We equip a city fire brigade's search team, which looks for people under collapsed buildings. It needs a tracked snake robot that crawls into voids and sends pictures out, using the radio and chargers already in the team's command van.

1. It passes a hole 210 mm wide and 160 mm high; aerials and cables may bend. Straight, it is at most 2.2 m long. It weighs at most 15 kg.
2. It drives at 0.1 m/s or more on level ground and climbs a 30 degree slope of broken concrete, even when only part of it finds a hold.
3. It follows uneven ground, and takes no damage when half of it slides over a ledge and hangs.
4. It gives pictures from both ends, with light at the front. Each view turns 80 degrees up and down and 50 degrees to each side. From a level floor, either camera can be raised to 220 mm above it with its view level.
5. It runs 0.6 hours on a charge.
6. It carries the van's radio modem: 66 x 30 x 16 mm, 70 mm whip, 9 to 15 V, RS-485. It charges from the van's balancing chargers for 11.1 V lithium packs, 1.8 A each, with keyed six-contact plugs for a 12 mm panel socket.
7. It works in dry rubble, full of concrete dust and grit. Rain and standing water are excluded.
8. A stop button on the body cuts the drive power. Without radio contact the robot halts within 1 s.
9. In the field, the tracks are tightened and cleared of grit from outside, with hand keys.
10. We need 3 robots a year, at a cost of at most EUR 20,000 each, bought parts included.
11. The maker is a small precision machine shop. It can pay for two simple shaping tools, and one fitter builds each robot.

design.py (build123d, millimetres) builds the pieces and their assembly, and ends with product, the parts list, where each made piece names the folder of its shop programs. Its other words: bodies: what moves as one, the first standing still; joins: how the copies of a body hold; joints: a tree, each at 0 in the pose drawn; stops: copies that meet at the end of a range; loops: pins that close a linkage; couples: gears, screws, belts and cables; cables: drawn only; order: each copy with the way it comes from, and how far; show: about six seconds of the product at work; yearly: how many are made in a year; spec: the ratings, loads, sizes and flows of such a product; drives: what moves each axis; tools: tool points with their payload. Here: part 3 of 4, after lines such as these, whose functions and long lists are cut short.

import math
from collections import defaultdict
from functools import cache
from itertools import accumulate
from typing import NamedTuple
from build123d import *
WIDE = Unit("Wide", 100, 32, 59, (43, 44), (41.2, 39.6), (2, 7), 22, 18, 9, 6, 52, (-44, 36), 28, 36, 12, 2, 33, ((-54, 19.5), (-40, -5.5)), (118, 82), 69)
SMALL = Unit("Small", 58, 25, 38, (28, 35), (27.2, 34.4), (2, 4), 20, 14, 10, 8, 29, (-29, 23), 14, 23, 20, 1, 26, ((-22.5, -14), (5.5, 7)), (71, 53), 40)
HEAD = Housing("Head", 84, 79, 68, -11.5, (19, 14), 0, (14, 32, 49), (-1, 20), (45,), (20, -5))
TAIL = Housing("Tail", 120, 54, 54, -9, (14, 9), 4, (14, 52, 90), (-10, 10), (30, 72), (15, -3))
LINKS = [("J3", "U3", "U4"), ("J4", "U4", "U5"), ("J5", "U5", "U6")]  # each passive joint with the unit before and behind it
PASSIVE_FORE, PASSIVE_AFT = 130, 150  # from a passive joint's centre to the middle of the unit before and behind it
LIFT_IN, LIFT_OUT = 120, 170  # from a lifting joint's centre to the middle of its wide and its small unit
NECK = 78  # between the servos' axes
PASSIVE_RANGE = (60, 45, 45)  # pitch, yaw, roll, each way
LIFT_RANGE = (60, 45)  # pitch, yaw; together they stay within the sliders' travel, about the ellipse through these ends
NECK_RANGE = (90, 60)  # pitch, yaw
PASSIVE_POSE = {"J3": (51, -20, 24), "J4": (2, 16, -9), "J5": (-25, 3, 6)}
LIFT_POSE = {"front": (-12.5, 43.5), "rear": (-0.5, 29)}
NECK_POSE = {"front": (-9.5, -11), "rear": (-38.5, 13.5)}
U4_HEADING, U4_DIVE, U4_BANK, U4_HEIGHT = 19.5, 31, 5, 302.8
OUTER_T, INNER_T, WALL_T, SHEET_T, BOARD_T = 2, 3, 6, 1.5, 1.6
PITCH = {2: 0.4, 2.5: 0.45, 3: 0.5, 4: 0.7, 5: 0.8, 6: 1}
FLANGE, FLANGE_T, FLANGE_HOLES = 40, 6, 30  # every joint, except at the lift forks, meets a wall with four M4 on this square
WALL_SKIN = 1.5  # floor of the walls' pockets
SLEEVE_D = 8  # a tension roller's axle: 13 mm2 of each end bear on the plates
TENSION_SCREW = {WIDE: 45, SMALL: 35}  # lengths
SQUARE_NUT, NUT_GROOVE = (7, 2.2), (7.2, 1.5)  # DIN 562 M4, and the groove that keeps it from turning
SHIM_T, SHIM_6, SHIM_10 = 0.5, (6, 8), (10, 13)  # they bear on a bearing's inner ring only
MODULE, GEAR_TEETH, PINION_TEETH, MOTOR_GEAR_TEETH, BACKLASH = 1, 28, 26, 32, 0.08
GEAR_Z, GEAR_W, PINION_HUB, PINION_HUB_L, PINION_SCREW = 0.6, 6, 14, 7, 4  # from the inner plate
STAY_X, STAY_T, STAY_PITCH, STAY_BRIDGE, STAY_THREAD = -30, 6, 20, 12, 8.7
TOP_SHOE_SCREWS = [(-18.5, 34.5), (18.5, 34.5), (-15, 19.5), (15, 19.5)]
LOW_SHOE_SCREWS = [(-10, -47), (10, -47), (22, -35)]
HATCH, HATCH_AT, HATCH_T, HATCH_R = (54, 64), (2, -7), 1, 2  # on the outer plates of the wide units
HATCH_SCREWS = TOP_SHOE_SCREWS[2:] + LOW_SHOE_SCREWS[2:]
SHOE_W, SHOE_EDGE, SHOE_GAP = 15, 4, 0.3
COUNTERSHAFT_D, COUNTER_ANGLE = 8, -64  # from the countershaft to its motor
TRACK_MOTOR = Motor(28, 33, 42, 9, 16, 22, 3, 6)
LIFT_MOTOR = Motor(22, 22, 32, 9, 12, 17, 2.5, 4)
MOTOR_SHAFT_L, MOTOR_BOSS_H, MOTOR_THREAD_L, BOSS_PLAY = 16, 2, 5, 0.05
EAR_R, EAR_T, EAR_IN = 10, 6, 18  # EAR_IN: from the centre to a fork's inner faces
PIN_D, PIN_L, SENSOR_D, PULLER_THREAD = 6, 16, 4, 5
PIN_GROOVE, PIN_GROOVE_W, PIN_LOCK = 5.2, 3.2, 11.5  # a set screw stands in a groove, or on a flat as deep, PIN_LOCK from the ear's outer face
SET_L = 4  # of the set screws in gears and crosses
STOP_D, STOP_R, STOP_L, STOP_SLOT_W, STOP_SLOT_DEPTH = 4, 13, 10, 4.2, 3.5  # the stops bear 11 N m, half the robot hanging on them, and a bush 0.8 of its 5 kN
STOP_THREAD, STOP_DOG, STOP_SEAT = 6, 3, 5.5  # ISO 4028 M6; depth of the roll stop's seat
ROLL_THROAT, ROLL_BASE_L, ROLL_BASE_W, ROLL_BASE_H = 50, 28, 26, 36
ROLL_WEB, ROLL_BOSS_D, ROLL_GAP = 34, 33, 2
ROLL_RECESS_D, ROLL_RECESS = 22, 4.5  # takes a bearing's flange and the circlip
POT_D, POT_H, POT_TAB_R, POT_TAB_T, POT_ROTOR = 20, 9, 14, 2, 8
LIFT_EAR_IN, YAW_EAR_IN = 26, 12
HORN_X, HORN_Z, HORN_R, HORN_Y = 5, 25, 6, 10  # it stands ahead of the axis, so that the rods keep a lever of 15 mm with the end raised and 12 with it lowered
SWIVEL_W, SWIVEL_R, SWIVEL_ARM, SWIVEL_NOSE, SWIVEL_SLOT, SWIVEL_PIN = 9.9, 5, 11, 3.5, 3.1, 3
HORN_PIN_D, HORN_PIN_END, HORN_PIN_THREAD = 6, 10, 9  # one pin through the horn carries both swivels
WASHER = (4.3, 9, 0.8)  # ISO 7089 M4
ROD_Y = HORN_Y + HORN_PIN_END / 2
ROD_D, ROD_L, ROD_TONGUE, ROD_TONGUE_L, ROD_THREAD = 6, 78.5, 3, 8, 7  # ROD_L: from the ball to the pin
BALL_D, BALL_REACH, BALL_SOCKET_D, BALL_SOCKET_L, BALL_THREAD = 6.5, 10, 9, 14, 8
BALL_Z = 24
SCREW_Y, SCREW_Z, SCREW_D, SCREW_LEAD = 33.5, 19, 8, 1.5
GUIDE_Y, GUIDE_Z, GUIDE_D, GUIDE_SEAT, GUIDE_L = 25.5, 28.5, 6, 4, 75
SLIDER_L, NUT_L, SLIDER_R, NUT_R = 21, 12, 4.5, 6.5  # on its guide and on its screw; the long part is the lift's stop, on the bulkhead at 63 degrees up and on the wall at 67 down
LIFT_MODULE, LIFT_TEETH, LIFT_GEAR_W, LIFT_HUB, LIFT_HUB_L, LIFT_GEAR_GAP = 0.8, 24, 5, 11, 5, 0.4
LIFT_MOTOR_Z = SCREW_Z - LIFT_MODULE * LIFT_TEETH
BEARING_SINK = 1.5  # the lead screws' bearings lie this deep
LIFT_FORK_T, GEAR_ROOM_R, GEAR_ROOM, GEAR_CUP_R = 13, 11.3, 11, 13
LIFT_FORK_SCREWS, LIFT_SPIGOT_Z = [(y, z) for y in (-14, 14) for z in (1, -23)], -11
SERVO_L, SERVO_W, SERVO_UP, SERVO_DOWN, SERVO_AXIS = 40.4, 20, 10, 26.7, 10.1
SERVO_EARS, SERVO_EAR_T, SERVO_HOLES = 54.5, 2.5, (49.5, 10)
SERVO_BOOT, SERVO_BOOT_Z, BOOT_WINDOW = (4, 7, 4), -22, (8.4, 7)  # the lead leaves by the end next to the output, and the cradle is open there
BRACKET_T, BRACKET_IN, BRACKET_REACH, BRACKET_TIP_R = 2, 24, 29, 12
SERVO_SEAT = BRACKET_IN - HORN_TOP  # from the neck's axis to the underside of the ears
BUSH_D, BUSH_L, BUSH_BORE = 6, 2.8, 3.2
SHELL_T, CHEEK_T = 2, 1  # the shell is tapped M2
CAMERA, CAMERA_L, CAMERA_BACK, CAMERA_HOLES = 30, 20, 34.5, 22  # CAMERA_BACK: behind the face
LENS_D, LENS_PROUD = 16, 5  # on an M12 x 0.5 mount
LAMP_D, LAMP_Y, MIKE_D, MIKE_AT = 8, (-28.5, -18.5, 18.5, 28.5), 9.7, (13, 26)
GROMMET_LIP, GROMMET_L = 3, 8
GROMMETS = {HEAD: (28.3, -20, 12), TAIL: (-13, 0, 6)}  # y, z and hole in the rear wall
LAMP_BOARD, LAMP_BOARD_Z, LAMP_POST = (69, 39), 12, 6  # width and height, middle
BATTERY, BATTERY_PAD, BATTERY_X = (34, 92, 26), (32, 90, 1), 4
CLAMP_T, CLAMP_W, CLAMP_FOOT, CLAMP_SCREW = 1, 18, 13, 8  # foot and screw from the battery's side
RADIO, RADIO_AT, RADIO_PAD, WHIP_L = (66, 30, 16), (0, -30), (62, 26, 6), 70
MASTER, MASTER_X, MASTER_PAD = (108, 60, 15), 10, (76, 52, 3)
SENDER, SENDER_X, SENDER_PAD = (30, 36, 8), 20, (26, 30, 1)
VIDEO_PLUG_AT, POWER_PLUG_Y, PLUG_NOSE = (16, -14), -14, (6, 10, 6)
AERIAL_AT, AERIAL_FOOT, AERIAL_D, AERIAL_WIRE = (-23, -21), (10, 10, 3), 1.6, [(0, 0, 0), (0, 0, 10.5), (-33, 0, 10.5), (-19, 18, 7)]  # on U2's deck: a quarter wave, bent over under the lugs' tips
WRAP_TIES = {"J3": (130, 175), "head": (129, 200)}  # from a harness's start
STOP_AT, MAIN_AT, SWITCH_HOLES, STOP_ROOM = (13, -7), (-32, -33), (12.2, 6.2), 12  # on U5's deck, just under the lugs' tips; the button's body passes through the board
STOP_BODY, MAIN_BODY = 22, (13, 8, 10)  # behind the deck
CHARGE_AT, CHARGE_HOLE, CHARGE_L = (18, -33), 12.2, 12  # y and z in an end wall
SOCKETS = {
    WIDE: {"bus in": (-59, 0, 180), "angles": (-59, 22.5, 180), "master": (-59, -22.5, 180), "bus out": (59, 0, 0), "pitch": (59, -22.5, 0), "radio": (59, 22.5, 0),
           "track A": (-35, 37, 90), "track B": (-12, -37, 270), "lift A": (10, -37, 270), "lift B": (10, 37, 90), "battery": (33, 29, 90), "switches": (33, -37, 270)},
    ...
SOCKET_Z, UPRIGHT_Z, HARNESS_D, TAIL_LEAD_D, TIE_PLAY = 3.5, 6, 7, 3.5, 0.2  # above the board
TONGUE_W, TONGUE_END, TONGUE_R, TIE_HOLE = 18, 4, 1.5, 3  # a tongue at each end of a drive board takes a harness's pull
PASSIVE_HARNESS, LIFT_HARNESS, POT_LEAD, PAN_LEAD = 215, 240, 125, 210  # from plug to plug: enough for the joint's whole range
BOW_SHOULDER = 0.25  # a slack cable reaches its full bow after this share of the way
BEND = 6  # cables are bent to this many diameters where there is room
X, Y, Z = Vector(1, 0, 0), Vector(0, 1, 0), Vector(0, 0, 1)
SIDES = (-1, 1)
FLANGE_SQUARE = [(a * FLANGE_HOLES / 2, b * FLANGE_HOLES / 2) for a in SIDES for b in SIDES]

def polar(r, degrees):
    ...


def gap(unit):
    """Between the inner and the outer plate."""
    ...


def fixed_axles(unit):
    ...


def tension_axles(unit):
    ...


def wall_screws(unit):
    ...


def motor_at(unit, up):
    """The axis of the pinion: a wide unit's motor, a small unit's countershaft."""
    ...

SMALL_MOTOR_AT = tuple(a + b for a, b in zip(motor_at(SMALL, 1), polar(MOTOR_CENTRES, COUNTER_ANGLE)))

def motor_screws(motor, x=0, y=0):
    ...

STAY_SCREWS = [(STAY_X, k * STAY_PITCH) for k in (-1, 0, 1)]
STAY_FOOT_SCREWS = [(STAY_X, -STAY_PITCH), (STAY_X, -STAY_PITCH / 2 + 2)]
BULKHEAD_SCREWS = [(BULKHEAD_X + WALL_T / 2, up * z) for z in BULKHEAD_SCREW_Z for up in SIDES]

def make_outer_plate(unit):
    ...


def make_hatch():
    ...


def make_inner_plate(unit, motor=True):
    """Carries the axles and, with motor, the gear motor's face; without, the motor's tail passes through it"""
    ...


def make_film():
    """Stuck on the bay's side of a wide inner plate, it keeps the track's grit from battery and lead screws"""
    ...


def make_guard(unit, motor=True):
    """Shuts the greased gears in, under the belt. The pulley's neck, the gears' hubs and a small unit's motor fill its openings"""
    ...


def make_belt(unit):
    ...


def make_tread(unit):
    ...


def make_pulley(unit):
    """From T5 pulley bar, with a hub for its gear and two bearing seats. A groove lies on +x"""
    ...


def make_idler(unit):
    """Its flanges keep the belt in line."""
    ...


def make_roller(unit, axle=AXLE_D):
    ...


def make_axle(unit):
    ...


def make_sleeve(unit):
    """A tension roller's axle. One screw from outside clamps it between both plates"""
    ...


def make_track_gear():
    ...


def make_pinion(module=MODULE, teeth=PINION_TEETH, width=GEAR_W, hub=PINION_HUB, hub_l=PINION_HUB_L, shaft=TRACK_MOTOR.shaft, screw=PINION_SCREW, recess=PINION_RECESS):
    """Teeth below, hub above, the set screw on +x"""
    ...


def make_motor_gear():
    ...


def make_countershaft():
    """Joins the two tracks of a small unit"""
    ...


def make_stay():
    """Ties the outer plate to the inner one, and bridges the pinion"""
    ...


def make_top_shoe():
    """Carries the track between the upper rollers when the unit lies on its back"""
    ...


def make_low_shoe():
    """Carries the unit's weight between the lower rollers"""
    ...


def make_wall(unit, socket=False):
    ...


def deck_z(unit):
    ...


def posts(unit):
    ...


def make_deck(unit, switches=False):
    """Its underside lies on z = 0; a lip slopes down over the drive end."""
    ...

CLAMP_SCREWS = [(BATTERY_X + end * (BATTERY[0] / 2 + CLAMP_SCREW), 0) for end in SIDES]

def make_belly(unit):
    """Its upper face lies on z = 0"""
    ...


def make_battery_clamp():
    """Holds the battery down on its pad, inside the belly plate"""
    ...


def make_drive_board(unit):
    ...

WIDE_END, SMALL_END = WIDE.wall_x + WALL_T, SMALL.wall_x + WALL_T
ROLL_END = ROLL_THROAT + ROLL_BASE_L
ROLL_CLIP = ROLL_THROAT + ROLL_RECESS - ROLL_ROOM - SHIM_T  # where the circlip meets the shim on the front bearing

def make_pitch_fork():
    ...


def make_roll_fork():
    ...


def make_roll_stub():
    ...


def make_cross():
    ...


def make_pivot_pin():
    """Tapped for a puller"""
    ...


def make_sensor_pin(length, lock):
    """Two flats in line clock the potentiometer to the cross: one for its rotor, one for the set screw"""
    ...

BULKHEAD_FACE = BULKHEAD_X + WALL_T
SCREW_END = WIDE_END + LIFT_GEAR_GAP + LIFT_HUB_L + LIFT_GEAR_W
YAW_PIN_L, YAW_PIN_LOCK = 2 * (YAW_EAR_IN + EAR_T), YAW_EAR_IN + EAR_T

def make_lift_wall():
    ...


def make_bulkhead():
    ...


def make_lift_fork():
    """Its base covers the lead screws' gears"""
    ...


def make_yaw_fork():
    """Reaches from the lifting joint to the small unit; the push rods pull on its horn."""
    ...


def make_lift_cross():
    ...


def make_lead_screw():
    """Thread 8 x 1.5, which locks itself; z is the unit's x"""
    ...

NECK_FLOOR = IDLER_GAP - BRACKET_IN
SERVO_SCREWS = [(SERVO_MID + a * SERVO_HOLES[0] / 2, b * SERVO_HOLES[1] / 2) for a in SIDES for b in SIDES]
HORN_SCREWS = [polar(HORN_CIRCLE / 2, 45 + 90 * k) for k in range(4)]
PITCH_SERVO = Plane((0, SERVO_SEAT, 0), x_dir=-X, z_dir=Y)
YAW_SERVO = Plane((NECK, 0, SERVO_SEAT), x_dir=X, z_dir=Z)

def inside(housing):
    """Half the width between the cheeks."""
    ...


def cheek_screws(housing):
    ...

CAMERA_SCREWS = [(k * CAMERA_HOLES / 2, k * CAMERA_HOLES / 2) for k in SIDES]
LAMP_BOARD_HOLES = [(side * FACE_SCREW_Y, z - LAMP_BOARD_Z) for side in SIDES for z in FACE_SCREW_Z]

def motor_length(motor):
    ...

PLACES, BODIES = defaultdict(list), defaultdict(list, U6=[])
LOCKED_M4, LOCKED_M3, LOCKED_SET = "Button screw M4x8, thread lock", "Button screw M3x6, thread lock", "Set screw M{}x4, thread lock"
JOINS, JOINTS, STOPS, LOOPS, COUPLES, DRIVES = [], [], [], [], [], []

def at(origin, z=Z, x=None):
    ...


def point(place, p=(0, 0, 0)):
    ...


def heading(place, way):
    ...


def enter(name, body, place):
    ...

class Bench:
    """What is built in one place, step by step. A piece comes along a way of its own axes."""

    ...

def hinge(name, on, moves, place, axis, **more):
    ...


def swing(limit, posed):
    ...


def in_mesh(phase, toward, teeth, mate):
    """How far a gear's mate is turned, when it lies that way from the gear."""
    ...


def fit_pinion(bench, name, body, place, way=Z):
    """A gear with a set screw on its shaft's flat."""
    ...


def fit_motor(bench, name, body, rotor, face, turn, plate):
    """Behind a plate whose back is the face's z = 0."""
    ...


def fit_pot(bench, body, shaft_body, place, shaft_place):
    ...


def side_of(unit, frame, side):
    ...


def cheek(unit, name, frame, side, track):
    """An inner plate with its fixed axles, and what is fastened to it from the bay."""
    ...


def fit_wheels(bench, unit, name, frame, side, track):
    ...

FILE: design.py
def close_track(bench, unit, name, frame, side, track, wheels):
    """The track goes round its wheels, and the outer plate over the axles."""

    def upright(out, thickness):
        return frame * at((0, side * (unit.bay / 2 + INNER_T + out + thickness / 2) + thickness / 2, 0), -Y)

    place = side_of(unit, frame, side)
    belt = bench.put(f"{unit.name} belt", name, upright(gap(unit) / 2, 0), "wound")
    bench.put(f"{unit.name} tread", name, upright(gap(unit) / 2, 0), "wound", into=belt, join="glue")
    COUPLES.extend({"follows": body, "drive": track, "between": [copy, wheels[track]], "belt": belt} for body, copy in wheels.items() if body != track)
    cover, face = Bench(f"{track} cover"), gap(unit) + OUTER_T
    cover.put(f"{unit.name} outer plate", name, upright(gap(unit), OUTER_T))
    if unit == WIDE:
        for shoe, spots in (("Top shoe", TOP_SHOE_SCREWS), ("Low shoe", LOW_SHOE_SCREWS)):
            cover.put(shoe, name, upright(gap(unit) - SHOE_W, SHOE_W), Z * side)
            cover.screws("Button screw M2.5x10", name, place, [(x, -side * z) for x, z in spots if (x, z) not in HATCH_SCREWS], face)
        cover.put("Side hatch", name, upright(face, HATCH_T), Z * -side)
        cover.screws("Button screw M2.5x10", name, place, [(x, -side * z) for x, z in HATCH_SCREWS], face + HATCH_T)
    bench.take(cover, place, Z, 60)
    bench.screws(LOCKED_M4, name, place, fixed_axles(unit), face)
    if unit == WIDE:
        bench.screws("Button screw M2.5x10", name, place, STAY_SCREWS, face)
    # The track is tensioned last, and in service, from outside: each sleeve is levered out along its slots to 150 N in the belt, and its one screw is tightened to 2 N m
    slant = math.degrees(math.atan2(unit.slot[1], unit.slot[0]))
    for x, y in tension_axles(unit):
        bench.put("Square nut M4", name, place * Pos(x, y, NUT_GROOVE[1] - INNER_T - SQUARE_NUT[1]) * Rot(Z=math.copysign(slant, y)), [Z * -6, X * 40])
    bench.screws(f"Button screw M4x{TENSION_SCREW[unit]}", name, place, tension_axles(unit), face)


def ends_of(unit, frame):
    """The outer faces of the walls at the drive end and at the tension end."""
    return frame * Rot(Z=180) * Pos(X=unit.wall_x + WALL_T), frame * Pos(X=unit.wall_x + WALL_T)


def close_bay(bench, unit, name, frame):
    floor, belly = frame * Pos(Z=unit.wall_z[0]), Bench(f"{name} belly")
    plate = belly.put(f"{unit.name} belly", name, floor)
    if unit == WIDE:
        pad = belly.put("Battery pad", name, floor * Pos(X=BATTERY_X), into=plate, join="glue")
        belly.put("Battery", name, floor * Pos(BATTERY_X, 0, BATTERY_PAD[2]), into=pad, join="glue")
        hat = Bench(f"{name} battery clamp")
        clamp = hat.put("Battery clamp", name, floor * Pos(X=BATTERY_X))
        for p in CLAMP_SCREWS:
            hat.put("Clinch nut M3", name, floor * Pos(*p, CLAMP_T), Z, 30, clamp)
        hat.put("Clamp liner", name, floor * Pos(X=BATTERY_X), -Z, 40, clamp, "glue")
        belly.take(hat, floor, Z, 40)
        belly.many(LOCKED_M3, name, [floor * at((*p, -unit.belly), -Z) for p in CLAMP_SCREWS])
    bench.take(belly, floor, -Z, 60)
    bench.screws(LOCKED_M3, name, floor * at((0, 0, -unit.belly), -Z), posts(unit))
    board = bench.put(f"{unit.name} drive board", name, frame * Pos(Z=unit.wall_z[1]))
    for end in SIDES:
        tie, d = ("Lead tie", TAIL_LEAD_D) if name == "U7" and end > 0 else ("Harness tie", HARNESS_D)
        bench.put(tie, name, frame * Pos(end * unit.tie_x, 0, unit.wall_z[1] + BOARD_T + TIE_PLAY + d / 2), "threaded", into=board, join="tie")
    bench.screws(f"Deck post {unit.post}", name, frame, posts(unit), unit.wall_z[1] + BOARD_T)
    lid, top = Bench(f"{name} deck"), frame * Pos(Z=deck_z(unit) + SHEET_T)
    deck = lid.put("Switch deck" if name == "U5" else f"{unit.name} deck", name, frame * Pos(Z=deck_z(unit)))

    def stick(what, place, pad):
        return lid.put(what, name, place * Pos(Z=pad[2]), into=lid.put(what + " pad", name, place, into=deck, join="glue"), join="glue")

    if name == "U2":
        stick("Video sender", frame * at((SENDER_X, 0, deck_z(unit)), -Z), SENDER_PAD)
        clip = lid.put("Plug clip", name, top * Pos(VIDEO_PLUG_AT), into=deck, join="glue")
        lid.put("Video plug", name, top * Pos(VIDEO_PLUG_AT) * at((24, 0, 7.5), -X), Z, 50, clip, "clamp")
    if name == "U3":
        stick("Radio", top * Pos(RADIO_AT), RADIO_PAD)
    if name == "U4":
        master = stick("Master", top * Pos(X=MASTER_X), MASTER_PAD)
        lid.put("Power plug", name, top * Pos(MASTER_X - MASTER[0] / 2, POWER_PLUG_Y, MASTER_PAD[2] + MASTER[2] / 2), -X, 30, master)
    if name == "U5":
        lid.put("Stop button", name, top * Pos(STOP_AT))
        lid.put("Panel nut M12", name, top * at((*STOP_AT, -SHEET_T), -Z))
        lid.put("Main switch", name, top * Pos(*MAIN_AT, -SHEET_T), -Z)
        lid.put("Panel nut M6", name, top * Pos(MAIN_AT))
    bench.take(lid, top, Z, 40)
    bench.screws(LOCKED_M3, name, top, posts(unit))
    if name == "U2":
        foot, wire = bench.unit(("Aerial foot", name, top * Pos(AERIAL_AT)), ("Aerial", name, top * Pos(AERIAL_AT)))
        JOINS.extend(([foot, deck, "glue"], [wire, foot, "press"]))


def wide_unit(name, frame, lift=None):
    bench, (drive_end, tension_end), wheels = Bench(name), ends_of(WIDE, frame), {}
    for side, letter in zip(SIDES, "AB"):
        track, place = f"{name} track {letter}", side_of(WIDE, frame, side)
        aside, _ = cheek(WIDE, name, frame, side, track)
        turn, spot = in_mesh(0, WIDE.mesh_angle, GEAR_TEETH, PINION_TEETH), place * Pos(motor_at(WIDE, 1))
        motor = fit_motor(aside, "Track motor", name, f"{track} motor", spot * Pos(Z=-INNER_T), turn, INNER_T)
        pinion = fit_pinion(aside, "Pinion", f"{track} motor", spot * Pos(Z=GEAR_Z) * Rot(Z=turn))
        wheels[side], gear = fit_wheels(aside, WIDE, name, frame, side, track)
        aside.put("Stay", name, place * Pos(X=STAY_X))
        aside.many("Button screw M2.5x10", name, [place * at((*p, -INNER_T), -Z) for p in STAY_FOOT_SCREWS])
        hinge(f"{track} motor", name, f"{track} motor", spot, Z * side)
        COUPLES.append({"follows": f"{track} motor", "drive": track, "ratio": -GEAR_TEETH / PINION_TEETH, "between": [pinion, gear]})
        DRIVES.append({"joint": track, "by": motor, "rated": 1, "peak": 2.9, "speed": 390})  # 1.05 N m x 28:26 gives 52 N and 0.13 m/s; the peak is at the driver's 3 A
        bench.take(aside, place, Z)
        if side < 0:
            if lift:
                bench.take(socket_wall(name, drive_end), frame, Y)
                bench.take(lift, frame, Y)
            else:
                bench.put("Wide wall", name, drive_end, -Y, 120)
                bench.take(socket_wall(name, tension_end), frame, Y)
        bench.screws("Countersunk screw M3x10", name, place, wall_screws(WIDE) + ([(x, z) for x, z in BULKHEAD_SCREWS if z * side < 0] if lift else []))
    for side, letter in zip(SIDES, "AB"):
        close_track(bench, WIDE, name, frame, side, f"{name} track {letter}", wheels[side])
    close_bay(bench, WIDE, name, frame)
    return bench


def socket_wall(name, end):
    bench = Bench(f"{name} socket wall")
    bench.put("Socket wall", name, end)
    bench.put("Charge socket", name, end * at((0, *CHARGE_AT), X))
    bench.put("Panel nut M12", name, end * at((-WALL_SKIN, *CHARGE_AT), -X))
    return bench


def small_unit(name, frame, neck_wall):
    bench, (drive_end, _), wheels, gears = Bench(name), ends_of(SMALL, frame), {}, {}
    counter, rotor, tracks = f"{name} countershaft", f"{name} motor", {side: f"{name} track {letter}" for side, letter in zip(SIDES, "AB")}
    turn = in_mesh(0, SMALL.mesh_angle, GEAR_TEETH, PINION_TEETH)
    motor_turn = in_mesh(turn, COUNTER_ANGLE, PINION_TEETH, MOTOR_GEAR_TEETH)
    for side in SIDES:
        place = side_of(SMALL, frame, side)
        aside, plate = cheek(SMALL, name, frame, side, tracks[side])
        aside.bearing(plate, name, counter, place * at((*motor_at(SMALL, -side), -INNER_T), -Z))
        if side > 0:
            spot = place * Pos(SMALL_MOTOR_AT[0], -SMALL_MOTOR_AT[1])
            motor = fit_motor(aside, "Pair motor", name, rotor, spot * Pos(Z=-INNER_T), -motor_turn, INNER_T)
        bench.take(aside, place, Z)
        if side < 0:
            bench.put("Small wall", name, drive_end, -Y, 120)
            bench.take(neck_wall, frame, Y)
            bench.put("Countershaft", counter, frame * at((0, 0, 0), -Y) * Pos(motor_at(SMALL, 1)) * Rot(Z=turn), -Z, 120)
        bench.screws("Countersunk screw M3x10", name, place, wall_screws(SMALL))
    motor_gear = fit_pinion(bench, "Motor gear", rotor, spot * Pos(Z=GEAR_Z) * Rot(Z=-motor_turn))
    for side in SIDES:
        pinion = fit_pinion(bench, "Pinion", counter, side_of(SMALL, frame, side) * Pos(*motor_at(SMALL, -side), GEAR_Z) * Rot(Z=-side * turn))
        wheels, gear = fit_wheels(bench, SMALL, name, frame, side, tracks[side])
        gears[side] = [pinion, gear]
        close_track(bench, SMALL, name, frame, side, tracks[side], wheels)
    hinge(counter, name, counter, side_of(SMALL, frame, -1) * Pos(motor_at(SMALL, 1)), -Z)
    hinge(rotor, name, rotor, spot, Z)
    COUPLES.append({"follows": counter, "drive": tracks[-1], "ratio": -GEAR_TEETH / PINION_TEETH, "between": gears[-1]})
    COUPLES.append({"follows": tracks[1], "drive": counter, "ratio": -PINION_TEETH / GEAR_TEETH, "between": gears[1][::-1]})
    COUPLES.append({"follows": rotor, "drive": counter, "ratio": -PINION_TEETH / MOTOR_GEAR_TEETH, "between": [motor_gear, pinion]})
    DRIVES.append({"joint": tracks[-1], "by": motor, "rated": 2, "peak": 2.5, "speed": 390})  # for both tracks: 2.5 N m x 28:32; the peak is at the driver's 3 A
    close_bay(bench, SMALL, name, frame)
    return bench


def fork(name, body, place, axis, inner):
    """A fork with its two bushes, which a bolt through the ear draws in from between the ears."""
    bench = Bench(f"{body} {name.lower()}")
    copy = bench.put(name, body, place)
    for side in SIDES:
        bench.put("Ear bush", body, place * at(axis * side * inner, axis * -side), [Z * 8, Y * 40], into=copy)
    return bench, copy


def fit_pivot(bench, cross_body, fork_body, cross_place, fork_place, axis, back, out, lock, pin="Sensor pin"):
    """Pins a cross into a fork; the pins' set screws come from lock, and the potentiometer sits on +axis."""
    tip, sides = cross_place * at(axis * out, axis, lock), SIDES if pin == "Sensor pin" else (0,)
    if pin == "Sensor pin":
        bench.put("Pivot pin", cross_body, cross_place * at(axis * -out, -axis), Z, 20)
    bench.put(pin, cross_body, tip, Z, 40)
    bench.many(LOCKED_SET.format(3), cross_body, [cross_place * at(axis * side * (out - PIN_LOCK) + lock * (PIN_GROOVE / 2 + SET_L), lock, axis) for side in sides])
    fit_pot(bench, fork_body, cross_body, fork_place * at(axis * out, axis, back), tip)


def passive_frames(joint):
    """From the leading unit's middle: pitch fork, cross, roll fork, stub."""
    pitch, yaw, roll = PASSIVE_POSE[joint]
    frames = [Pos(X=PASSIVE_FORE)]
    for turn in (Rot(Y=pitch), Rot(Z=yaw), Rot(X=roll)):
        frames.append(frames[-1] * turn)
    return frames

def passive_joint(joint, fore, aft, fore_bench, aft_bench, frame):
    """Fits the joint's halves to their units, and gives the step that pins them together."""
    fork_place, cross_place, roll_place, stub_place = (frame * f for f in passive_frames(joint))
    cross_body, roll_body, out = f"{joint} cross", f"{joint} roll fork", EAR_IN + EAR_T
    aside, _ = fork("Pitch fork", fore, fork_place, Y, EAR_IN)
    fore_bench.take(aside, fork_place, X, 30)
    fore_bench.screws("Cap screw M4x12", fore, fork_place * at((WIDE_END - PASSIVE_FORE + FLANGE_T, 0, 0), X), FLANGE_SQUARE)
    stub = aft_bench.put("Roll stub", aft, stub_place, -X, 30)
    aft_bench.screws("Cap screw M4x12", aft, stub_place * at((PASSIVE_AFT - WIDE_END - FLANGE_T, 0, 0), -X), FLANGE_SQUARE)
    roll_stop = aft_bench.put("Stop pin", aft, stub_place * at((ROLL_END + ROLL_GAP + STOP_SEAT - STOP_L, 0, -STOP_R), X), -Z, 50, stub)
    aside, roll_fork = fork("Roll fork", roll_body, roll_place, Z, EAR_IN)
    aside.bearing(roll_fork, roll_body, aft, roll_place * at((ROLL_END, 0, 0), X), "10")
    aside.bearing(roll_fork, roll_body, aft, roll_place * at((ROLL_THROAT + ROLL_RECESS, 0, 0), -X), "10")
    aft_bench.take(aside, roll_place, -X, 60)
    aft_bench.put("Shim 10", aft, stub_place * at((ROLL_CLIP + SHIM_T, 0, 0), -X), Z, 30)
    aft_bench.put("Circlip", aft, stub_place * at((ROLL_CLIP, 0, 0), -X), Z, 30, stub, "snap")
    fit_pot(aft_bench, roll_body, aft, roll_place * at((ROLL_THROAT, 0, 0), -X, -Y), stub_place * at((ROLL_THROAT, 0, 0), -X, Y))
    cross = aft_bench.put("Cross", cross_body, cross_place, -X)
    fit_pivot(aft_bench, cross_body, roll_body, cross_place, roll_place, Z, X, out, -X)
    yaw_stop = aft_bench.put("Stop screw", roll_body, roll_place * at((STOP_R, 0, -out), -Z), Z, 20)

    def pin_together(bench):
        fit_pivot(bench, cross_body, fore, cross_place, fork_place, -Y, -X, out, Z)
        pitch_stop = bench.put("Stop screw", fore, fork_place * at((-STOP_R, out, 0), Y), Z, 20)
        axes = [("pitch", fore, cross_body, fork_place, Y, [pitch_stop, cross]), ("yaw", cross_body, roll_body, cross_place, Z, [yaw_stop, cross]), ("roll", roll_body, aft, roll_place, X, [roll_stop, roll_fork])]
        for (axis_name, front, rear, place, axis, pair), limit, posed in zip(axes, PASSIVE_RANGE, PASSIVE_POSE[joint]):
            hinge(f"{joint} {axis_name}", rear, front, place, -axis, range=swing(limit, posed), lifted=True)
            STOPS.extend({"joint": f"{joint} {axis_name}", "at": end, "between": pair} for end in swing(limit, posed))

    return pin_together, fork_place


def rod_layout(pitch, yaw, side):
    """From a lifting joint's centre: the swivel's place, its pin and the ball."""
    horn = Rot(Y=pitch) * Rot(Z=yaw) * Pos(HORN_X, side * ROD_Y, HORN_Z)
    near, far = -ROD_L / 2, -2 * ROD_L
    while near - far > 1e-6:
        ball = Vector((near + far) / 2, side * ROD_Y, BALL_Z)
        seen = (horn.inverse() * Pos(ball)).position
        swivel = horn * Rot(Y=math.degrees(math.atan2(seen.Z, -seen.X)))
        pin = (swivel * Pos(X=-SWIVEL_ARM)).position
        near, far = (ball.X, far) if (ball - pin).length < ROD_L else (near, ball.X)
    return swivel, pin, ball


def lift_joint(end, wide, small, frame):
    """The drive that goes into the wide unit, and the steps that hang the small unit on it."""
    pitch, yaw = LIFT_POSE[end]
    fork_place = frame * Pos(X=LIFT_IN)
    cross_place = fork_place * Rot(Y=pitch)
    yaw_place, wall_place, cross_body = cross_place * Rot(Z=yaw), ends_of(WIDE, frame)[1], f"{end} lift cross"
    drive, motors, rods = Bench(f"{end} lift drive"), [], []
    wall = drive.put("Lift wall", wide, wall_place)
    back = Bench(f"{end} bulkhead")
    bulkhead = back.put("Bulkhead", wide, frame * Pos(X=BULKHEAD_FACE))
    for side, letter in zip(SIDES, "AB"):
        rotor, screw_body, slider_body, rod_body = (f"{end} {part} {letter}" for part in ("lift motor", "lead screw", "slider", "push rod"))
        swivel_place, pin, ball = rod_layout(pitch, yaw, side)
        axis, spot = frame * at((0, side * SCREW_Y, SCREW_Z), X, Z), frame * at((WIDE.wall_x, side * SCREW_Y, LIFT_MOTOR_Z), X, Z)
        turn = in_mesh(0, 180, LIFT_TEETH, LIFT_TEETH)
        motors.append(fit_motor(drive, "Lift motor", wide, rotor, spot, turn, WALL_T))
        drive.bearing(wall, wide, screw_body, axis * at((0, 0, WIDE.wall_x + BEARING_SINK), -Z))
        back.bearing(bulkhead, wide, screw_body, axis * Pos(Z=BULKHEAD_FACE - BEARING_SINK))
        drive.put("Guide rod", wide, frame * at((WIDE.wall_x + GUIDE_SEAT, side * GUIDE_Y, GUIDE_Z), -X), Z, 30, wall)
        rod_place, ball_place = fork_place * Plane(pin, z_dir=ball - pin, x_dir=Vector(heading(swivel_place, Z)).cross(ball - pin)).location, fork_place * at(ball, X)
        runner, slider_x = Bench(slider_body), LIFT_IN + ball.X - BALL_REACH - NUT_L / 2
        screw = runner.put("Lead screw", screw_body, axis)
        slider = runner.put("Slider", slider_body, frame * at((slider_x, 0, 0), X * side, Y * side), Z * side, 100)
        runner.unit(("Ball stud", slider_body, ball_place), ("Ball socket", rod_body, rod_place * at((0, 0, ROD_L), -Z)), Z, 70)  # while a spanner reaches its hexagon
        drive.take(runner, frame, -X, 100)
        gears = [fit_pinion(drive, "Lift gear", body, place * Pos(Z=up) * Rot(X=180), -Z) for body, place, up in ((screw_body, axis, SCREW_END), (rotor, spot * Rot(Z=turn), SCREW_END - WIDE.wall_x))]
        rods.append((side, letter, slider_body, rod_body, fork_place * swivel_place, rod_place, ball_place))
        hinge(screw_body, wide, screw_body, axis, Z)
        hinge(rotor, wide, rotor, spot, Z)
        JOINTS.append({"name": slider_body, "type": "slide", "on": wide, "moves": slider_body, "at": point(fork_place, ball), "axis": heading(frame, X)})
        COUPLES.append({"follows": screw_body, "drive": slider_body, "ratio": -360 / SCREW_LEAD, "between": [screw, slider]})
        COUPLES.append({"follows": rotor, "drive": screw_body, "ratio": -1, "between": gears[::-1]})
    drive.take(back, frame, -X, 30)

    def hang(bench, small_bench):
        aside, _ = fork("Lift fork", wide, fork_place, Y, LIFT_EAR_IN)
        bench.take(aside, fork_place, X, 30)
        bench.screws("Cap screw M4x20", wide, fork_place * at((WIDE_END - LIFT_IN + LIFT_FORK_T, 0, 0), X), LIFT_FORK_SCREWS)
        for _, _, _, rod_body, _, rod_place, _ in rods:
            bench.put("Push rod", rod_body, rod_place, -Z, 70)
        aside, yaw_fork = fork("Yaw fork", small, yaw_place, Z, YAW_EAR_IN)
        aside.put("Horn pin", small, yaw_place * at((HORN_X, 0, HORN_Z), Y), Z, 40, yaw_fork, "glue")
        aside.put("Lift cross", cross_body, cross_place, -X)
        fit_pivot(aside, cross_body, small, cross_place, yaw_place, -Z, X, YAW_EAR_IN + EAR_T, -X, "Yaw pin")
        small_bench.take(aside, yaw_place, -X, 30)
        small_bench.screws("Cap screw M4x12", small, yaw_place * at((LIFT_OUT - SMALL_END - FLANGE_T, 0, 0), -X), FLANGE_SQUARE)
        bench.take(small_bench, fork_place, X, 80)
        fit_pivot(bench, cross_body, wide, cross_place, fork_place, -Y, -X, LIFT_EAR_IN + EAR_T, -Z)
        # Each range holds with the other axis straight: the controller keeps the two within the sliders' travel, and the hard stops lie just beyond
        hinge(f"{end} lift", wide, cross_body, fork_place, Y, range=swing(LIFT_RANGE[0], pitch), after={f"{end} swing": -yaw})
        hinge(f"{end} swing", cross_body, small, cross_place, Z, range=swing(LIFT_RANGE[1], yaw), after={f"{end} lift": -pitch})
        # At a friction of 0.17 (0.12 when freshly greased) each rod pushes 137 N: 0.2 N m, the screw at 25%, a third lost in the slider; and 190 N at the driver's 2 A.
        # The ratings hold for the straight joint; raised 60 degrees it gives 4.2 N m. The end weighs 3.7 N m, and asks 165 N of a rod at worst, with the wide unit banked 20 degrees.
        # Both motors work for both axes, in step for the lift and against each other for the swing; each is listed under one axis
        DRIVES.append({"joint": f"{end} lift", "by": motors[0], "rated": 6.8, "peak": 9.5, "speed": 20, "with": f"{end} swing"})
        DRIVES.append({"joint": f"{end} swing", "by": motors[1], "rated": 4.1, "peak": 5.7, "speed": 34, "with": f"{end} lift"})
        for side, letter, slider_body, rod_body, swivel_place, rod_place, ball_place in rods:
            swivel_body = f"{end} swivel {letter}"
            pin_end = yaw_place * at((HORN_X, side * (HORN_Y + HORN_PIN_END), HORN_Z), Y * side)
            swivel = bench.put("Swivel", swivel_body, swivel_place, [Y * side * 20, Z * 50])
            bench.put("Dowel 3x10", swivel_body, swivel_place * Pos(-SWIVEL_ARM, 0, -SWIVEL_R), Z, 20, swivel)
            bench.put("Washer M4", small, pin_end, Z, 10)
            bench.screws(LOCKED_M4, small, pin_end, [(0, 0)], WASHER[2])
            hinge(swivel_body, small, swivel_body, swivel_place, Y)
            hinge(rod_body, swivel_body, rod_body, rod_place, Y)
            LOOPS.append({"between": [rod_body, slider_body], "at": point(ball_place), "type": "ball"})

    return drive, hang, yaw_place * Pos(X=LIFT_OUT)


def camera_unit(housing, name, place):
    bench, half, kind = Bench(name), inside(housing), housing.name
    cheeks = [place * at((0, -half, 0), -Y), place * at((0, half + CHEEK_T, 0), -Y)]
    lid = bench.put(f"{kind} lid", name, place)
    for p in FLANGE_SQUARE:
        bench.put("Clinch nut M4", name, place * at((SHELL_T, *p), X), Z, 20, lid)  # clinched: the sheet flows into its groove
    bench.put(f"{kind} cheek", name, cheeks[0])
    eye, back = Bench(f"{name} camera"), place * at((housing.length - CAMERA_BACK, 0, housing.lens_z), X)
    eye.put(f"{kind} camera mount", name, place)
    eye.unit(("Camera", name, back), ("Camera lens", name, back * Pos(Z=CAMERA_BACK + LENS_PROUD - 2)))
    eye.many("Pan screw M2x4", name, [back * at((*p, -SHELL_T), -Z) for p in CAMERA_SCREWS])
    bench.take(eye, place, Y, 100)
    front = Bench(f"{name} face")
    front.put(f"{kind} face", name, place)
    if housing == HEAD:
        top = place * at((housing.length - SHELL_T - LAMP_POST, 0, 0), X)
        spots = [(x, y + LAMP_BOARD_Z) for x, y in LAMP_BOARD_HOLES]
        front.many("Lamp post", name, [top * Pos(p) for p in spots], -Z)
        front.screws("Button screw M2.5x5", name, top, spots, LAMP_POST + SHELL_T)
        lamps = Bench("lamps")
        board = lamps.put("Lamp board", name, top * Pos(0, LAMP_BOARD_Z, -BOARD_T))
        for what, p in [("Lamp", (y, housing.lens_z)) for y in LAMP_Y] + [("Microphone", (side * MIKE_AT[0], MIKE_AT[1])) for side in SIDES]:
            lamps.put(what, name, top * Pos(p), Z, 20, board, "solder")
        front.take(lamps, top, -Z, 30)
        front.many("Button screw M2.5x4", name, [top * at((*p, -BOARD_T), -Z) for p in spots])
    bench.take(front, place, X, 40)
    bench.put(f"{kind} floor", name, place, Y, 100)
    bench.put(f"{kind} grommet", name, place * at((0, *GROMMETS[housing][:2]), -X, Z), Z, 20, lid, "snap")
    bench.put(f"{kind} cheek", name, cheeks[1], -Z)
    for side in SIDES:
        bench.many("Pan screw M2x3", name, [place * at((x, side * housing.width / 2, z), Y * side) for x, z in cheek_screws(housing)])
    return bench


def neck_joint(end, small, name, housing, frame):
    """The small unit's outer wall with the neck on it, and the steps that add the camera unit."""
    pitch, yaw = NECK_POSE[end]
    root = frame * Pos(X=SMALL_END + BRACKET_REACH)
    neck_place, body = root * Rot(Y=pitch), f"{end} neck"
    yaw_place = neck_place * Pos(X=NECK) * Rot(Z=yaw)
    brackets = [root * at((0, 0, 0), Y), yaw_place * Rot(Z=180)]
    neck, servos = Bench(body), []
    neck.put("Neck", body, neck_place)
    for seat, bracket, horn_body in zip((PITCH_SERVO, YAW_SERVO), brackets, (small, name)):
        servos.append(neck.unit(("Servo", body, neck_place * seat.location), ("Servo horn", horn_body, bracket * Pos(Z=SERVO_SEAT)), Y))
        neck.screws(LOCKED_M4, body, neck_place * seat.location, SERVO_SCREWS, SERVO_EAR_T)

    def fit_bracket(bench, bracket, bracket_body):
        aside = Bench(f"{bracket_body} bracket")
        copy = aside.put("Servo bracket", bracket_body, bracket)
        aside.put("Bracket spigot", bracket_body, bracket * at((-BRACKET_REACH, 0, 0), -X), Z, 20, copy)
        bench.take(aside, bracket, X, 30)
        bench.screws(LOCKED_M4, bracket_body, bracket * at((BRACKET_T - BRACKET_REACH, 0, 0), X), FLANGE_SQUARE)

    def fasten(bench, bracket, bracket_body):
        bench.screws("Button screw M3x5, thread lock", bracket_body, bracket, HORN_SCREWS, BRACKET_IN + BRACKET_T)
        under = bracket * at((0, 0, NECK_FLOOR), -Z)
        bench.put("Pivot bush", body, under, Z, 15)
        bench.screws(LOCKED_M3, body, under, [(0, 0)], BUSH_L)

    wall = Bench(f"{end} neck wall")
    wall.put("Small wall", small, ends_of(SMALL, frame)[1])
    fit_bracket(wall, brackets[0], small)
    wall.take(neck, root, X, 60)
    fasten(wall, brackets[0], small)

    def add_camera(bench):
        camera = camera_unit(housing, name, yaw_place * Pos(X=BRACKET_REACH))
        fit_bracket(camera, brackets[1], name)
        bench.take(camera, yaw_place, X, 60)
        fasten(bench, brackets[1], name)
        hinge(f"{end} tilt", small, body, root, Y, range=swing(NECK_RANGE[0], pitch))
        hinge(f"{end} pan", body, name, yaw_place, Z, range=swing(NECK_RANGE[1], yaw))
        # A servo holds its angle only while it has power: when the stop is pressed, the camera sinks against the servo's gears.
        DRIVES.extend({"joint": f"{end} {axis}", "by": servo, "rated": 1.1, "peak": 3.2, "speed": 300} for axis, servo in zip(("tilt", "pan"), servos))

    return wall, add_camera, yaw_place * Pos(X=BRACKET_REACH)


def lay_out():
    """Gives each unit's place and the order of assembly."""
    def span(joint):
        return passive_frames(joint)[-1] * Pos(X=PASSIVE_AFT)

    along = {"U4": Pos(Z=U4_HEIGHT) * Rot(Z=U4_HEADING) * Rot(Y=U4_DIVE) * Rot(X=U4_BANK)}
    along["U3"], along["U5"] = along["U4"] * span("J3").inverse(), along["U4"] * span("J4")
    along["U6"] = along["U5"] * span("J5")
    frames, benches = {**along, "U3": along["U3"] * Rot(Z=180)}, {}
    for name in ("U4", "U5"):
        benches[name] = wide_unit(name, frames[name])
    for end, wide, small, camera, housing in (("front", "U3", "U2", "U1", HEAD), ("rear", "U6", "U7", "U8", TAIL)):
        drive, hang, frames[small] = lift_joint(end, wide, small, frames[wide])
        benches[wide] = wide_unit(wide, frames[wide], drive)
        wall, add_camera, frames[camera] = neck_joint(end, small, camera, housing, frames[small])
        hang(benches[wide], small_unit(small, frames[small], wall))
        add_camera(benches[wide])
    chain = Bench("chain")
    halves = [passive_joint(joint, fore, aft, benches[fore], benches[aft], along[fore]) for joint, fore, aft in LINKS]
    chain.take(benches["U6"], along["U6"], Z)
    for (_, fore, _), (pin_together, place) in zip(LINKS[::-1], halves[::-1]):
        chain.take(benches[fore], place, -X, 80)
        pin_together(chain)
    return frames, along, chain.steps


FRAMES, ALONG, ORDER = lay_out()

# ---------------------------------------------------------------- cables

CABLES = []
LANE = 46.8  # leads rise here, between a wide board and the inner plate
WRAP, GREEN, RED, DARK = "white plastic", "#9fd8a0 plastic", "#c0281e plastic", "black plastic"


def on(body, place, *corners):
    return [(body, (place * Pos(p)).position) for p in corners]


def socket(unit, body, name, lead_out, aside=0):
    """From outside into one of the board's sockets."""
    x, y, way = SOCKETS[unit][name]
    return on(body, FRAMES[body] * Pos(x, y, unit.wall_z[1] + BOARD_T + SOCKET_Z) * Rot(Z=way), (lead_out, aside, 0), (0, aside, 0))


def upright(body, name, lead_out, aside=0):
    """From above into one of a small board's upright sockets."""
    x, y = SOCKETS[SMALL][name]
    return on(body, FRAMES[body] * Pos(x + aside, y, SMALL.wall_z[1] + BOARD_T + UPRIGHT_Z), (0, 0, lead_out), (0, 0, 0))


def by_lane(body, name, aside=0):
    return socket(WIDE, body, name, LANE - abs(SOCKETS[WIDE][name][1]), aside)


def by_tongue(unit, body, name, lead_out, d=HARNESS_D):
    """Straight over the board's tongue, through its tie, into a harness's socket."""
    x, y, way = SOCKETS[unit][name]
    tongue = unit.tie_x + TONGUE_END - abs(x)
    return on(body, FRAMES[body] * Pos(x, y, unit.wall_z[1] + BOARD_T + TIE_PLAY + d / 2) * Rot(Z=way), (tongue + lead_out, 0, 0), (tongue, 0, 0), (0, 0, 0))


def route(d, corners):
    """Body, point and way along a cable through corners, each rounded."""
    spots = [p for _, p in corners]
    runs = [b - a for a, b in zip(spots, spots[1:])]
    ways = [run.normalized() for run in runs]
    turns = [0, *(math.tan(math.radians(a.get_angle(b)) / 2) for a, b in zip(ways, ways[1:])), 0]
    through = [(corners[0][0], spots[0], ways[0])]
    for k in range(1, len(runs)):
        before, after = ways[k - 1], ways[k]
        marks = [(spots[k], before)]
        if turns[k] > 0.01:
            r = min(BEND * d, *(runs[i].length / (turns[i] + turns[i + 1]) for i in (k - 1, k)))
            crown = spots[k] + (after - before).normalized() * r * (math.hypot(1, turns[k]) - 1)
            marks = [(spots[k] - before * r * turns[k], before), (crown, (before + after).normalized()), (spots[k] + after * r * turns[k], after)]
        for spot, way in marks:
            if (spot - through[-1][1]).length > d / 4 and (spot - spots[-1]).length > d / 4:
                through.append((corners[k][0], spot, way))
    return through + [(corners[-1][0], spots[-1], ways[-1])]


def lay(d, finish, corners):
    CABLES.append({"d": d, "finish": finish, "through": [[body, [round(v, 2) for v in spot], [round(v, 3) for v in way]] for body, spot, way in route(d, corners)]})


def tie_wrap(runs):
    """Closes ties round the harness that was laid last."""
    through = [(body, Vector(spot), Vector(way)) for body, spot, way in CABLES[-1]["through"]]
    spans = [Edge.make_spline([a[1], b[1]], [a[2], b[2]]) for a, b in zip(through, through[1:])]
    ends = list(accumulate(span.length for span in spans))
    for run in runs:
        k = next(k for k, end in enumerate(ends) if end > run)
        share = 1 - (ends[k] - run) / spans[k].length
        way = spans[k] % share
        ORDER.append({"put": [enter("Wrap tie", through[k][0], at(spans[k] @ share, way, way.cross(Z).cross(way)))], "in_place": "tied"})


def lay_slack(d, finish, length, start, body, place, way, end):
    """A cable of this length over a joint: between its two ends it bows out along a way of the place."""
    a, b, way = start[-1][1], end[0][1], Vector(heading(place, way)).normalized()
    least, most = 0, length / 2
    while most - least > 0.1:
        bow = (least + most) / 2
        corners = start + [(body, a + (b - a) * share + way * bow) for share in (BOW_SHOULDER, 1 - BOW_SHOULDER)] + end
        spots = [p for _, p, _ in route(d, corners)]
        least, most = (bow, most) if sum((q - p).length for p, q in zip(spots, spots[1:])) < length else (least, bow)
    lay(d, finish, corners)


def wire_bay(name):
    frame, tail, (x, z) = FRAMES[name], motor_length(TRACK_MOTOR) - WIDE.bay / 2, motor_at(WIDE, 1)
    lay(2.5, RED, on(name, frame, (x, tail, z + 4), (x, LANE, z + 4)) + by_lane(name, "track A"))
    lay(2.5, RED, on(name, frame, (x - 3, -tail, 2 - z), (x - 3, -LANE, 2 - z), (-12, -LANE, 2 - z)) + by_lane(name, "track B"))
    for finish, aside, y, low in ((RED, 2.5, 14, -28), (DARK, -2.5, 18, -28)):
        lay(2.4, finish, on(name, frame, (BATTERY_X + BATTERY[0] / 2, y, low), (33 - aside, y, low), (33 - aside, LANE, low)) + by_lane(name, "battery", aside))
    end = -1 if name in ("U3", "U6") else 1
    lay(3.5, DARK, on(name, frame, (BATTERY_X + end * BATTERY[0] / 2, end * CHARGE_AT[0], CHARGE_AT[1]), (end * (WIDE_END - CHARGE_L), end * CHARGE_AT[0], CHARGE_AT[1])))
    if name in ("U3", "U6"):
        for side, letter in zip(SIDES, "AB"):
            rim_y, rim_z = polar(LIFT_MOTOR.d / 2 - 1, 50)
            lay(2.5, RED, on(name, frame, (-5, side * (SCREW_Y + rim_y), LIFT_MOTOR_Z + rim_z), (-1, side * LANE, 15), (10, side * LANE, 24)) + by_lane(name, f"lift {letter}"))


def wire_passive(joint, fore, aft):
    fork_place, cross_place, roll_place, _ = (ALONG[fore] * f for f in passive_frames(joint))
    roll_body, turned_round = f"{joint} roll fork", fore == "U3"
    start, end = by_tongue(WIDE, fore, "bus in" if turned_round else "bus out", 20)[::-1], by_tongue(WIDE, aft, "bus in", 21)
    lay_slack(HARNESS_D, WRAP, PASSIVE_HARNESS, start, f"{joint} cross", fork_place * Rot(Y=PASSIVE_POSE[joint][0] / 2), (0, 1, 1) if turned_round else (0, 4, 1), end)
    tie_wrap(WRAP_TIES.get(joint, ()))
    lay(2, GREEN, on(fore, fork_place, (0, -29, POT_D / 2), (0, -29, 24), (-38, -26, 30)) + socket(WIDE, fore, "angles" if turned_round else "pitch", 14))
    lay_slack(2, GREEN, POT_LEAD, on(roll_body, roll_place, (0, POT_D / 2, 29), (0, 20, 29)), roll_body, roll_place, (0, 1, 0), socket(WIDE, aft, "angles", 16, 1.2))
    lay_slack(2, WRAP, POT_LEAD, on(roll_body, roll_place, (ROLL_THROAT - 5, POT_D / 2, 0), (ROLL_THROAT - 5, 30, 0)), roll_body, roll_place, (-1, 1, 0), socket(WIDE, aft, "angles", 16, -1.2))


def wire_end(end, wide, small, camera):
    fork_place, frame, neck = FRAMES[wide] * Pos(X=LIFT_IN), FRAMES[small], f"{end} neck"
    yaw_place, neck_place = frame * Pos(X=-LIFT_OUT), frame * Pos(X=SMALL_END + BRACKET_REACH) * Rot(Y=NECK_POSE[end][0])
    lay_slack(HARNESS_D, WRAP, LIFT_HARNESS, by_tongue(WIDE, wide, "bus out", 43)[::-1], f"{end} lift cross", yaw_place, (0, 4, 1), by_tongue(SMALL, small, "bus in", 30))
    lay(2, GREEN, on(wide, fork_place, (0, -37, POT_D / 2), (0, -37, 26), (-25, -30, 40)) + socket(WIDE, wide, "pitch", 16))
    lay(2, GREEN, on(small, yaw_place, (0, POT_D / 2, -23), (0, 19, -23), (50, 16, -20), (90, 21, 8)) + on(small, frame, (-56, 11, 39), (-30, 13, 39)) + upright(small, "yaw", 8.4))
    (x, z), lane = SMALL_MOTOR_AT, -50
    lay(2.5, RED, on(small, frame, (x + 2, lane, z + 12.8), (SOCKETS[SMALL]["motor"][0], lane, SMALL.wall_z[1] + BOARD_T + SOCKET_Z)) + socket(SMALL, small, "motor", 0)[1:])
    boot = [(SERVO_AXIS + SERVO_BOOT[0], 0, SERVO_BOOT_Z), (SERVO_AXIS + 11.5, 0, SERVO_BOOT_Z), (SERVO_AXIS + 11.5, 20, SERVO_BOOT_Z)]
    lay(2, RED, on(neck, neck_place * PITCH_SERVO.location, *boot[:2]) + on(small, frame, (41.5, -16, 8), (41.5, -20, 42), (58, -18, 42)) + socket(SMALL, small, "tilt", 22.5))
    lay_slack(2, RED, PAN_LEAD, on(neck, neck_place * YAW_SERVO.location, *boot) + on(neck, neck_place, (NECK - 10, 32, -14)), neck, frame, (-1, -1, 2), socket(SMALL, small, "pan", 12))
    place, (entry_y, entry_z, _) = FRAMES[camera], GROMMETS[HEAD if camera == "U1" else TAIL]
    if camera == "U1":
        back, (y, z) = HEAD.length - SHELL_T - LAMP_POST - BOARD_T, SOCKETS[HEAD]["harness"]
        loop = by_tongue(SMALL, small, "camera", 22)[::-1] + on(small, frame, (71, -50, 24), (119, -48, 46), (98, 52, 50), (98, 48, -24))
        lay(HARNESS_D, WRAP, loop + on(camera, place, *[(x, entry_y, entry_z) for x in (-40, GROMMET_L, 30)], (37, y, z + LAMP_BOARD_Z), (back, y, z + LAMP_BOARD_Z)))
        tie_wrap(WRAP_TIES["head"])
        y, z = SOCKETS[HEAD]["camera"]
        lay(2.5, DARK, on(camera, place, (back, y, z + LAMP_BOARD_Z), (32, y, z + LAMP_BOARD_Z), (32, 0, 0), (HEAD.length - CAMERA_BACK, 0, 0)))
    else:
        loop = by_tongue(SMALL, small, "camera", 12, TAIL_LEAD_D)[::-1] + on(small, frame, (60, -24, 60)) + on(neck, neck_place, (70, -42, 72))
        lay(TAIL_LEAD_D, RED, loop + on(camera, place, (-36, -52, -4), *[(x, entry_y, entry_z) for x in (-16, GROMMET_L, 30)], (60, 0, TAIL.lens_z), (TAIL.length - CAMERA_BACK, 0, TAIL.lens_z)))
        lay(0.5, DARK, upright(small, "video", 6, -2)[::-1] + upright(small, "video", 6, 2))  # a link where U2 has its phono plug


def wire_decks():
    top = deck_z(WIDE) + SHEET_T
    z = top + RADIO_PAD[2] + RADIO[2] / 2
    lay(3, DARK, on("U3", FRAMES["U3"], (RADIO[0] / 2 + 16, RADIO_AT[1], z), (78, RADIO_AT[1], z), (82, 20, z - 2)) + socket(WIDE, "U3", "radio", 23))
    z = top + MASTER_PAD[2] + MASTER[2] / 2
    lay(3, RED, on("U4", FRAMES["U4"], (MASTER_X - MASTER[0] / 2 - 16, POWER_PLUG_Y, z), (-84, POWER_PLUG_Y, z)) + socket(WIDE, "U4", "master", 25))
    (x, y), z = STOP_AT, top - STOP_BODY
    lay(2, RED, on("U5", FRAMES["U5"], (x, y, z), (x, y, z - 9), (31, -LANE, z - 9)) + by_lane("U5", "switches", -2))
    (x, y), z = MAIN_AT, deck_z(WIDE) - MAIN_BODY[2] / 4
    lay(2, RED, on("U5", FRAMES["U5"], (x + MAIN_BODY[0] / 2, y, z), (20, y, z), (35, -LANE, z)) + by_lane("U5", "switches", 2))
    (x, y), z, under = VIDEO_PLUG_AT, deck_z(SMALL) + SHEET_T + 7.5, deck_z(SMALL) - SENDER_PAD[2] - SENDER[2] / 2
    lay(2, RED, on("U2", FRAMES["U2"], (x + 24, y, z), (x + 33, y, z), (x + 33, y - 2, under), (SENDER_X + SENDER[0] / 2, y - 2, under)))
    lay(2, DARK, on("U2", FRAMES["U2"], (x - 14, y, z), (-48, y + 1, z), (-48, y + 1, under), (-30, y + 1, under)) + upright("U2", "video", 9))
    lay(2, DARK, on("U2", FRAMES["U2"], (SENDER_X - SENDER[0] / 2, 10, under), (-7, 10, under)) + upright("U2", "sender", 9))
    (x, y), z = AERIAL_AT, deck_z(SMALL) + SHEET_T + AERIAL_FOOT[2] / 2
    lay(1.8, DARK, on("U2", FRAMES["U2"], (SENDER_X - SENDER[0] / 2, -7, under), (-42, -7, under), (-42, -7, z), (x, -7, z), (x, y + AERIAL_FOOT[1] / 2, z)))


for bay in ("U3", "U4", "U5", "U6"):
    wire_bay(bay)
for link in LINKS:
    wire_passive(*link)
wire_end("front", "U3", "U2", "U1")
wire_end("rear", "U6", "U7", "U8")
wire_decks()

BAR, SHEET, STAINLESS, STEEL = "aluminium 6061-T6", "aluminium 5052-H32", "stainless steel 303", "steel C45"
STRONG, TOUGH = "aluminium 7075-T6", "alloy steel 42CrMo4"
ACETAL, BRONZE, RACE, BLACK = "acetal (POM)", "phosphor bronze", "bearing steel 100Cr6", "black anodised"
BLACK_BOARD = "black plastic"
TRACK_MOTOR_NAME = "planetary gear motor 28 mm, 12 V 14 W, 123:1, 1.05 N m at 76 rpm and 1.2 A, with ball bearings, encoder and suppressor"
PAIR_MOTOR_NAME = "planetary gear motor 28 mm, 12 V 29 W, 159:1, 2.5 N m at 61 rpm and 2.4 A, with ball bearings, encoder and suppressor"
LIFT_MOTOR_NAME = "planetary gear motor 22 mm, 12 V 17 W, 24:1, 0.2 N m at 356 rpm and 1.4 A, with ball bearings, encoder and suppressor"
SERVO_NAME = "hobby servo 40 x 20 with metal gears, ball bearings and round horn, 6 V 2.5 A, 3.2 N m"
POT_NAME = "hollow-shaft potentiometer 10 k, 340 degrees, for a 4 mm flatted shaft"
F686_NAME = "flanged ball bearing F686ZZ 6 x 13 x 5"
F6800_NAME = "flanged ball bearing F6800ZZ 10 x 19 x 5"
BALL_NAME = "in-line ball joint M4, swaged, 1 kN in push and pull"
CAMERA_NAME = "CCD board camera with M12 lens, 12 V 1 W"
AERIAL_NAME = "quarter-wave wire aerial 1.2 GHz on a self-adhesive foot, with coaxial lead and plug"
TIE_NAME = "cable tie 2.5 x 100, nylon, 80 N"


def made(folder, material, finish, **more):
    return {"folder": folder, "material": material, "finish": finish, **more}


def bought(name, finish, material, grams, threads=None, **more):
    return {"bought": name, "finish": finish, "material": material, "grams": grams, **({"threads": threads} if threads else {}), **more}


def thread(male, d, start, end, pitch=None):
    return {"male": male, "d": d, "pitch": pitch or PITCH[d], "from": list(start), "to": list(end)}


def motor_threads(motor):
    return [thread(False, motor.thread, (*p, 0), (*p, -MOTOR_THREAD_L)) for p in motor_screws(motor)]


def post_threads(length, stud):
    return [thread(True, 3, (0, 0, 0), (0, 0, -stud)), thread(False, 3, (0, 0, length), (0, 0, length - 6))]


POSED = {f"{joint} {axis}": angle for joint, pose in PASSIVE_POSE.items() for axis, angle in zip(("pitch", "yaw", "roll"), pose)}
POSED |= {f"{end} {axis}": angle for end in LIFT_POSE for axis, angle in zip(("lift", "swing", "tilt", "pan"), LIFT_POSE[end] + NECK_POSE[end])}
LEVEL = {"J5 pitch": 10, "J5 roll": 11, "J4 pitch": -5, "rear lift": -8}


def act(seconds, turns, angles):
    """The tracks run on to so many turns, and the joints go to these angles from the straight body."""
    joints = {name: (LEVEL | angles).get(name, 0) - posed for name, posed in POSED.items()}
    return {"move": joints | {drive["joint"]: -360 * turns * (-1 if drive["joint"][:2] in ("U2", "U3") else 1) for drive in DRIVES if "track" in drive["joint"]}, "seconds": seconds}


if __name__ == "__main__":
    assembly = Compound(children=[
        *[place * make_outer_plate(WIDE) for place in PLACES["Wide outer plate"]],  # Wide outer plate
        *[place * make_outer_plate(SMALL) for place in PLACES["Small outer plate"]],  # Small outer plate
        *[place * make_hatch() for place in PLACES["Side hatch"]],  # Side hatch
        *[place * make_inner_plate(WIDE) for place in PLACES["Wide inner plate"]],  # Wide inner plate
        *[place * make_inner_plate(SMALL) for place in PLACES["Small motor plate"]],  # Small motor plate
        *[place * make_inner_plate(SMALL, False) for place in PLACES["Small inner plate"]],  # Small inner plate
        *[place * make_wall(WIDE) for place in PLACES["Wide wall"]],  # Wide wall
        *[place * make_deck(WIDE) for place in PLACES["Wide deck"]],  # Wide deck
        *[place * make_belly(WIDE) for place in PLACES["Wide belly"]],  # Wide belly
        *[place * make_axle(WIDE) for place in PLACES["Wide axle"]],  # Wide axle
        *[place * make_roller(WIDE) for place in PLACES["Wide roller"]],  # Wide roller
        *[place * make_sleeve(WIDE) for place in PLACES["Wide sleeve"]],  # Wide sleeve
        *[place * make_roller(WIDE, SLEEVE_D) for place in PLACES["Wide tension roller"]],  # Wide tension roller
        *[place * make_idler(WIDE) for place in PLACES["Wide idler"]],  # Wide idler
        *[place * make_tread(WIDE) for place in PLACES["Wide tread"]],  # Wide tread
        *[place * make_drive_board(WIDE) for place in PLACES["Wide drive board"]],  # Wide drive board
        *[place * make_belt(WIDE) for place in PLACES["Wide belt"]],  # Wide belt
        *[place * make_pulley(WIDE) for place in PLACES["Wide pulley"]],  # Wide pulley
        *[place * make_wall(SMALL) for place in PLACES["Small wall"]],  # Small wall
        *[place * make_deck(SMALL) for place in PLACES["Small deck"]],  # Small deck
        *[place * make_belly(SMALL) for place in PLACES["Small belly"]],  # Small belly
        *[place * make_axle(SMALL) for place in PLACES["Small axle"]],  # Small axle
        *[place * make_roller(SMALL) for place in PLACES["Small roller"]],  # Small roller
        *[place * make_sleeve(SMALL) for place in PLACES["Small sleeve"]],  # Small sleeve
        *[place * make_roller(SMALL, SLEEVE_D) for place in PLACES["Small tension roller"]],  # Small tension roller
        *[place * make_idler(SMALL) for place in PLACES["Small idler"]],  # Small idler
        *[place * make_tread(SMALL) for place in PLACES["Small tread"]],  # Small tread
        *[place * make_drive_board(SMALL) for place in PLACES["Small drive board"]],  # Small drive board
        *[place * make_belt(SMALL) for place in PLACES["Small belt"]],  # Small belt
        *[place * make_pulley(SMALL) for place in PLACES["Small pulley"]],  # Small pulley
        *[place * make_wall(WIDE, True) for place in PLACES["Socket wall"]],  # Socket wall
        *[place * make_deck(WIDE, True) for place in PLACES["Switch deck"]],  # Switch deck
        *[place * make_battery_clamp() for place in PLACES["Battery clamp"]],  # Battery clamp
        *[place * make_film() for place in PLACES["Window film"]],  # Window film

        *[place * make_guard(WIDE) for place in PLACES["Wide gear guard"]],  # Wide gear guard
        *[place * make_guard(SMALL) for place in PLACES["Motor gear guard"]],  # Motor gear guard
        *[place * make_guard(SMALL, False) for place in PLACES["Small gear guard"]],  # Small gear guard
        *[place * make_stay() for place in PLACES["Stay"]],  # Stay
        *[place * make_top_shoe() for place in PLACES["Top shoe"]],  # Top shoe
        *[place * make_low_shoe() for place in PLACES["Low shoe"]],  # Low shoe
        *[place * make_track_gear() for place in PLACES["Track gear"]],  # Track gear
        *[place * make_pinion() for place in PLACES["Pinion"]],  # Pinion
        *[place * make_motor_gear() for place in PLACES["Motor gear"]],  # Motor gear
        *[place * make_countershaft() for place in PLACES["Countershaft"]],  # Countershaft
        *[place * make_pitch_fork() for place in PLACES["Pitch fork"]],  # Pitch fork
        *[place * make_roll_fork() for place in PLACES["Roll fork"]],  # Roll fork
        *[place * make_roll_stub() for place in PLACES["Roll stub"]],  # Roll stub
        *[place * make_cross() for place in PLACES["Cross"]],  # Cross
        *[place * make_pivot_pin() for place in PLACES["Pivot pin"]],  # Pivot pin
        *[place * make_sensor_pin(PIN_L, PIN_LOCK) for place in PLACES["Sensor pin"]],  # Sensor pin
        *[place * make_sensor_pin(YAW_PIN_L, YAW_PIN_LOCK) for place in PLACES["Yaw pin"]],  # Yaw pin
        *[place * make_lift_wall() for place in PLACES["Lift wall"]],  # Lift wall
        *[place * make_bulkhead() for place in PLACES["Bulkhead"]],  # Bulkhead
        *[place * make_lift_fork() for place in PLACES["Lift fork"]],  # Lift fork
        *[place * make_yaw_fork() for place in PLACES["Yaw fork"]],  # Yaw fork
        *[place * make_lift_cross() for place in PLACES["Lift cross"]],  # Lift cross
        *[place * make_lead_screw() for place in PLACES["Lead screw"]],  # Lead screw
